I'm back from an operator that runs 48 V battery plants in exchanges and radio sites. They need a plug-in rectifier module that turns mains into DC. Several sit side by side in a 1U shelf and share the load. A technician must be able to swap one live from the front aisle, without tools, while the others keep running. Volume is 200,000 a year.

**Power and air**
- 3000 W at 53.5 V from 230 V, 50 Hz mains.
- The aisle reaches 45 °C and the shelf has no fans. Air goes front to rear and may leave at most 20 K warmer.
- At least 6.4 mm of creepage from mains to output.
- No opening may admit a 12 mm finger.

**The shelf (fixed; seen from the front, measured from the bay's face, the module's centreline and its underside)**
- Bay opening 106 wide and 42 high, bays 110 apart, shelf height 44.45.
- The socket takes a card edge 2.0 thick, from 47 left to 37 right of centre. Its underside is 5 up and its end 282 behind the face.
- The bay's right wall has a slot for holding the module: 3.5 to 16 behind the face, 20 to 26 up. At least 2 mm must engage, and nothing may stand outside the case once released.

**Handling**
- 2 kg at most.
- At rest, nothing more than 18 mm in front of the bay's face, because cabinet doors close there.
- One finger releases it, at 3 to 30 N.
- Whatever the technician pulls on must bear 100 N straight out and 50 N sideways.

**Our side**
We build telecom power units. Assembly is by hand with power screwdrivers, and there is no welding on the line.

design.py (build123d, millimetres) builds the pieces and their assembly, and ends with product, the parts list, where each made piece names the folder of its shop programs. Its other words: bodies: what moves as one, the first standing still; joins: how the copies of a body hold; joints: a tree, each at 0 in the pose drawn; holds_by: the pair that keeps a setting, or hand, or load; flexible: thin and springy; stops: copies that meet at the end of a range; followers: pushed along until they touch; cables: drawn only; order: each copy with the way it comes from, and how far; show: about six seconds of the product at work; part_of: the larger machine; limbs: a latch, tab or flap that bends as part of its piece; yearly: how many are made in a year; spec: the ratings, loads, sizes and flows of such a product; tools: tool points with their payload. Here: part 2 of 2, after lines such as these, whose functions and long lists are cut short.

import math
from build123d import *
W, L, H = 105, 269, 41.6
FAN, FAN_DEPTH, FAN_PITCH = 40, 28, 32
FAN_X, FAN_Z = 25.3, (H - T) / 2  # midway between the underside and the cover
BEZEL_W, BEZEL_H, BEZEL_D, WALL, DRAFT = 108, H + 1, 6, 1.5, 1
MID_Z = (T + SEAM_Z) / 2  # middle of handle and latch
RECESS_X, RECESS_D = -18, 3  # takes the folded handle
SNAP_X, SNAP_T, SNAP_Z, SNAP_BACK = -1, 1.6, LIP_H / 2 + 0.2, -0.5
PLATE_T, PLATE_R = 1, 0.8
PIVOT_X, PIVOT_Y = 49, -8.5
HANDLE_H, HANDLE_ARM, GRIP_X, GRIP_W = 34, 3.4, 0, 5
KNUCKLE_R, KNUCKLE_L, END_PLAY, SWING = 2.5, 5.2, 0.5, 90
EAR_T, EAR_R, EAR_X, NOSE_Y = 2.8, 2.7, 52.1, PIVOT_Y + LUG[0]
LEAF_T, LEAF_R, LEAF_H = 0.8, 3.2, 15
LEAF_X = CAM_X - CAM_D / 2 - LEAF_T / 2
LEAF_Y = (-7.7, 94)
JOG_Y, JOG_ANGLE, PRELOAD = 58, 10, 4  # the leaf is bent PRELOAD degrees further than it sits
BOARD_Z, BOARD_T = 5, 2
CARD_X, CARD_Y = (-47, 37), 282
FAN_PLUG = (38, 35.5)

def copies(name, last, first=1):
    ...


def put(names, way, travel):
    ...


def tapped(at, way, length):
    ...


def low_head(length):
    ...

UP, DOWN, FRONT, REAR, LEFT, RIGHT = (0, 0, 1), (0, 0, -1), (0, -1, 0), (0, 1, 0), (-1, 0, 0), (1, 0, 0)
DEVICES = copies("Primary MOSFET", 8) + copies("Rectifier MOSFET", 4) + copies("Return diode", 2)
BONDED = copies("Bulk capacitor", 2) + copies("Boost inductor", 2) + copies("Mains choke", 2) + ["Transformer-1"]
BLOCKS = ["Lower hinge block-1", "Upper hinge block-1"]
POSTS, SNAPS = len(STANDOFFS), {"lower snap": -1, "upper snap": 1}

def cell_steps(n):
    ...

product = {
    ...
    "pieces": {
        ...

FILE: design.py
        # The following screws have no washer, and come with a locking patch on the thread
        "Sink screw": {"bought": "ISO7045 M3x8"},
        "Edge screw": {"bought": "ISO7045 M3x4"},
        "Fan screw": {"bought": "ISO7045 M3x30"},
        "Flush screw": low_head(4),
        "Hinge screw": low_head(6),
        "Corner screw": {"bought": "wafer-head screw M3x5, head 5.6 x 0.8, cross recess", "material": "steel", "finish": "zinc steel", "grams": 0.4,
                         "threads": [tapped((0, 0, 0), DOWN, 5) | {"male": True}]},
    },
    "bodies": {"case": ["Base-1"], "handle": ["Handle-1"], "rotor": ["Fan rotor-1"]},
    "joins": [*[[name, "Base-1", "press"] for name in copies("Standoff", POSTS)],  # clinched
              *[[name, "Latch-1", "stake"] for name in copies("Rivet", 2)],  # through the wall's seat
              *[[name, block, "press"] for name, block in zip(copies("Hinge pin", 2), BLOCKS)],
              *[[name, "Main board-1", "solder"] for name in DEVICES + BONDED],
              *[[name, "Main board-1", "glue"] for name in BONDED],  # with silicone
              ["Base liner-1", "Base-1", "glue"], ["Cover liner-1", "Cover-1", "glue"], ["Label-1", "Cover-1", "glue"]],
    "joints": [
        {"name": "handle", "type": "hinge", "on": "case", "moves": "handle", "at": [PIVOT_X, PIVOT_Y, MID_Z], "axis": UP, "range": [0, SWING],
         "holds_by": ["Bezel-1", "Handle-1"]},  # the bezel's arms hold it shut; from any other angle the leaf swings it back against them
        {"name": "fan", "type": "hinge", "on": "case", "moves": "rotor", "at": [FAN_X, 0, FAN_Z], "axis": REAR}],
    # The leaf bends along its whole length. Bowed by the preload, its tongue stands out 3.7, and is drawn 0.5 inside the wall
    "limbs": [{"name": "latch", "of": "Latch-1", "box": [[LEAF_X - 2, LEAF_Y[0] - 1, -LEAF_H], [W, JOG_Y - 1, LEAF_H]],
               "at": [LEAF_X, JOG_Y - 1, 0], "axis": DOWN, "range": [0, 5.1]},
              *[{"name": name, "of": "Bezel-1", "at": [RECESS_X + 0.5, -BEZEL_D / 2, z], "axis": (0, -way, 0), "range": [0, 3],
                 "box": [[RECESS_X + 0.5, -BEZEL_D - 1, z - SNAP_T - 0.1], [GRIP_X, 0, z + SNAP_T + 0.1]]}
                for name, way in SNAPS.items() for z in [MID_Z + way * (SNAP_Z + SNAP_T / 2)]]],
    "followers": [{"joint": name, "between": [name, "Handle-1"], "toward": -1} for name in ("latch", *SNAPS)],
    "stops": [{"joint": "handle", "at": 0, "between": ["Handle-1", "Bezel-1"]},
              *[{"joint": "handle", "at": SWING, "between": ["Handle-1", block]} for block in BLOCKS]],
    "cables": [{"d": 2.4, "finish": "black rubber",
                "through": [["case", [FAN_X + 18, PLATE_T + FAN_DEPTH, 14], REAR], ["case", [*FAN_PLUG, BOARD_Z + BOARD_T + 6], DOWN]]}],
    "order": [
        {"put": ["Base-1"]}, put(copies("Standoff", POSTS), DOWN, 10), put("Latch-1", LEFT, 12), put(copies("Rivet", 2), RIGHT, 10),
        put("Base liner-1", UP, 45),
        *[cell_steps(n) for n in range(1, 8)],
        {"group": "board", "steps": [{"put": ["Main board-1"]}, *[put(f"@cell {n}", UP, 40) for n in range(1, 8)],
                                     put(copies("Sink screw", 7), DOWN, 15), put(BONDED, UP, 40)]},
        put("@board", UP, 45), put(copies("Spring washer", len(DEVICES) + POSTS, len(DEVICES) + 1), UP, 45), put(copies("Board screw", POSTS), UP, 45),
        {"group": "front", "steps": [
            {"put": ["Front plate-1"]}, put(BLOCKS[0], DOWN, 15), put(BLOCKS[1], UP, 15), put("Light guide-1", FRONT, 20), put("Bezel-1", FRONT, 25),
            put(copies("Bezel screw", 2), REAR, 15), put("Corner screw-1", FRONT, 15), put("Handle-1", FRONT, 20), put("Hinge pin-1", DOWN, 12),
            put("Hinge pin-2", UP, 12), put(["Fan frame-1", "Fan rotor-1"], REAR, 35), put(copies("Fan screw", 3), REAR, 35)]},
        # The tongue is pressed in while the front goes on, so that the leaf passes inside the cam bar
        put("@front", FRONT, 55), put(copies("Flush screw", 5, 4), DOWN, 10), put(copies("Hinge screw", 4), RIGHT, 10),
        {"group": "lid", "steps": [{"put": ["Cover-1"]}, put("Cover liner-1", DOWN, 40), put("Label-1", UP, 5)]},
        put("@lid", UP, 40), put(copies("Edge screw", 6), UP, 10), put(copies("Flush screw", 3), UP, 10)],
    "show": [{"light": True, "seconds": 0.5}, {"move": {"fan": 2160}, "seconds": 2.5, "steady": True},
             {"move": {"handle": SWING}, "seconds": 1.5}, {"move": {"handle": 0}, "seconds": 1.5}],
    "spec": {
        "size": [BEZEL_W, CARD_Y - NOSE_Y, BEZEL_H], "grams": 1720, "volts": 230, "watts": 3000, "ip": 20,
        "mates": [["Front plate-1", "fan 40 seat"], ["Fan frame-1", "fan 40"]],
        "swap": {"pull": FRONT, "grip": "Handle-1", "release": "handle", "tools": False},
        "air": {"in": FRONT, "watts": 125, "rise": 15},
        # A pull of 100 N on the open handle stands on its two pins
        "loads": [*[{"on": pin, "newtons": 100 / 2, "way": FRONT} for pin in copies("Hinge pin", 2)], {"joint": "handle", "newtons": 50}]},
}
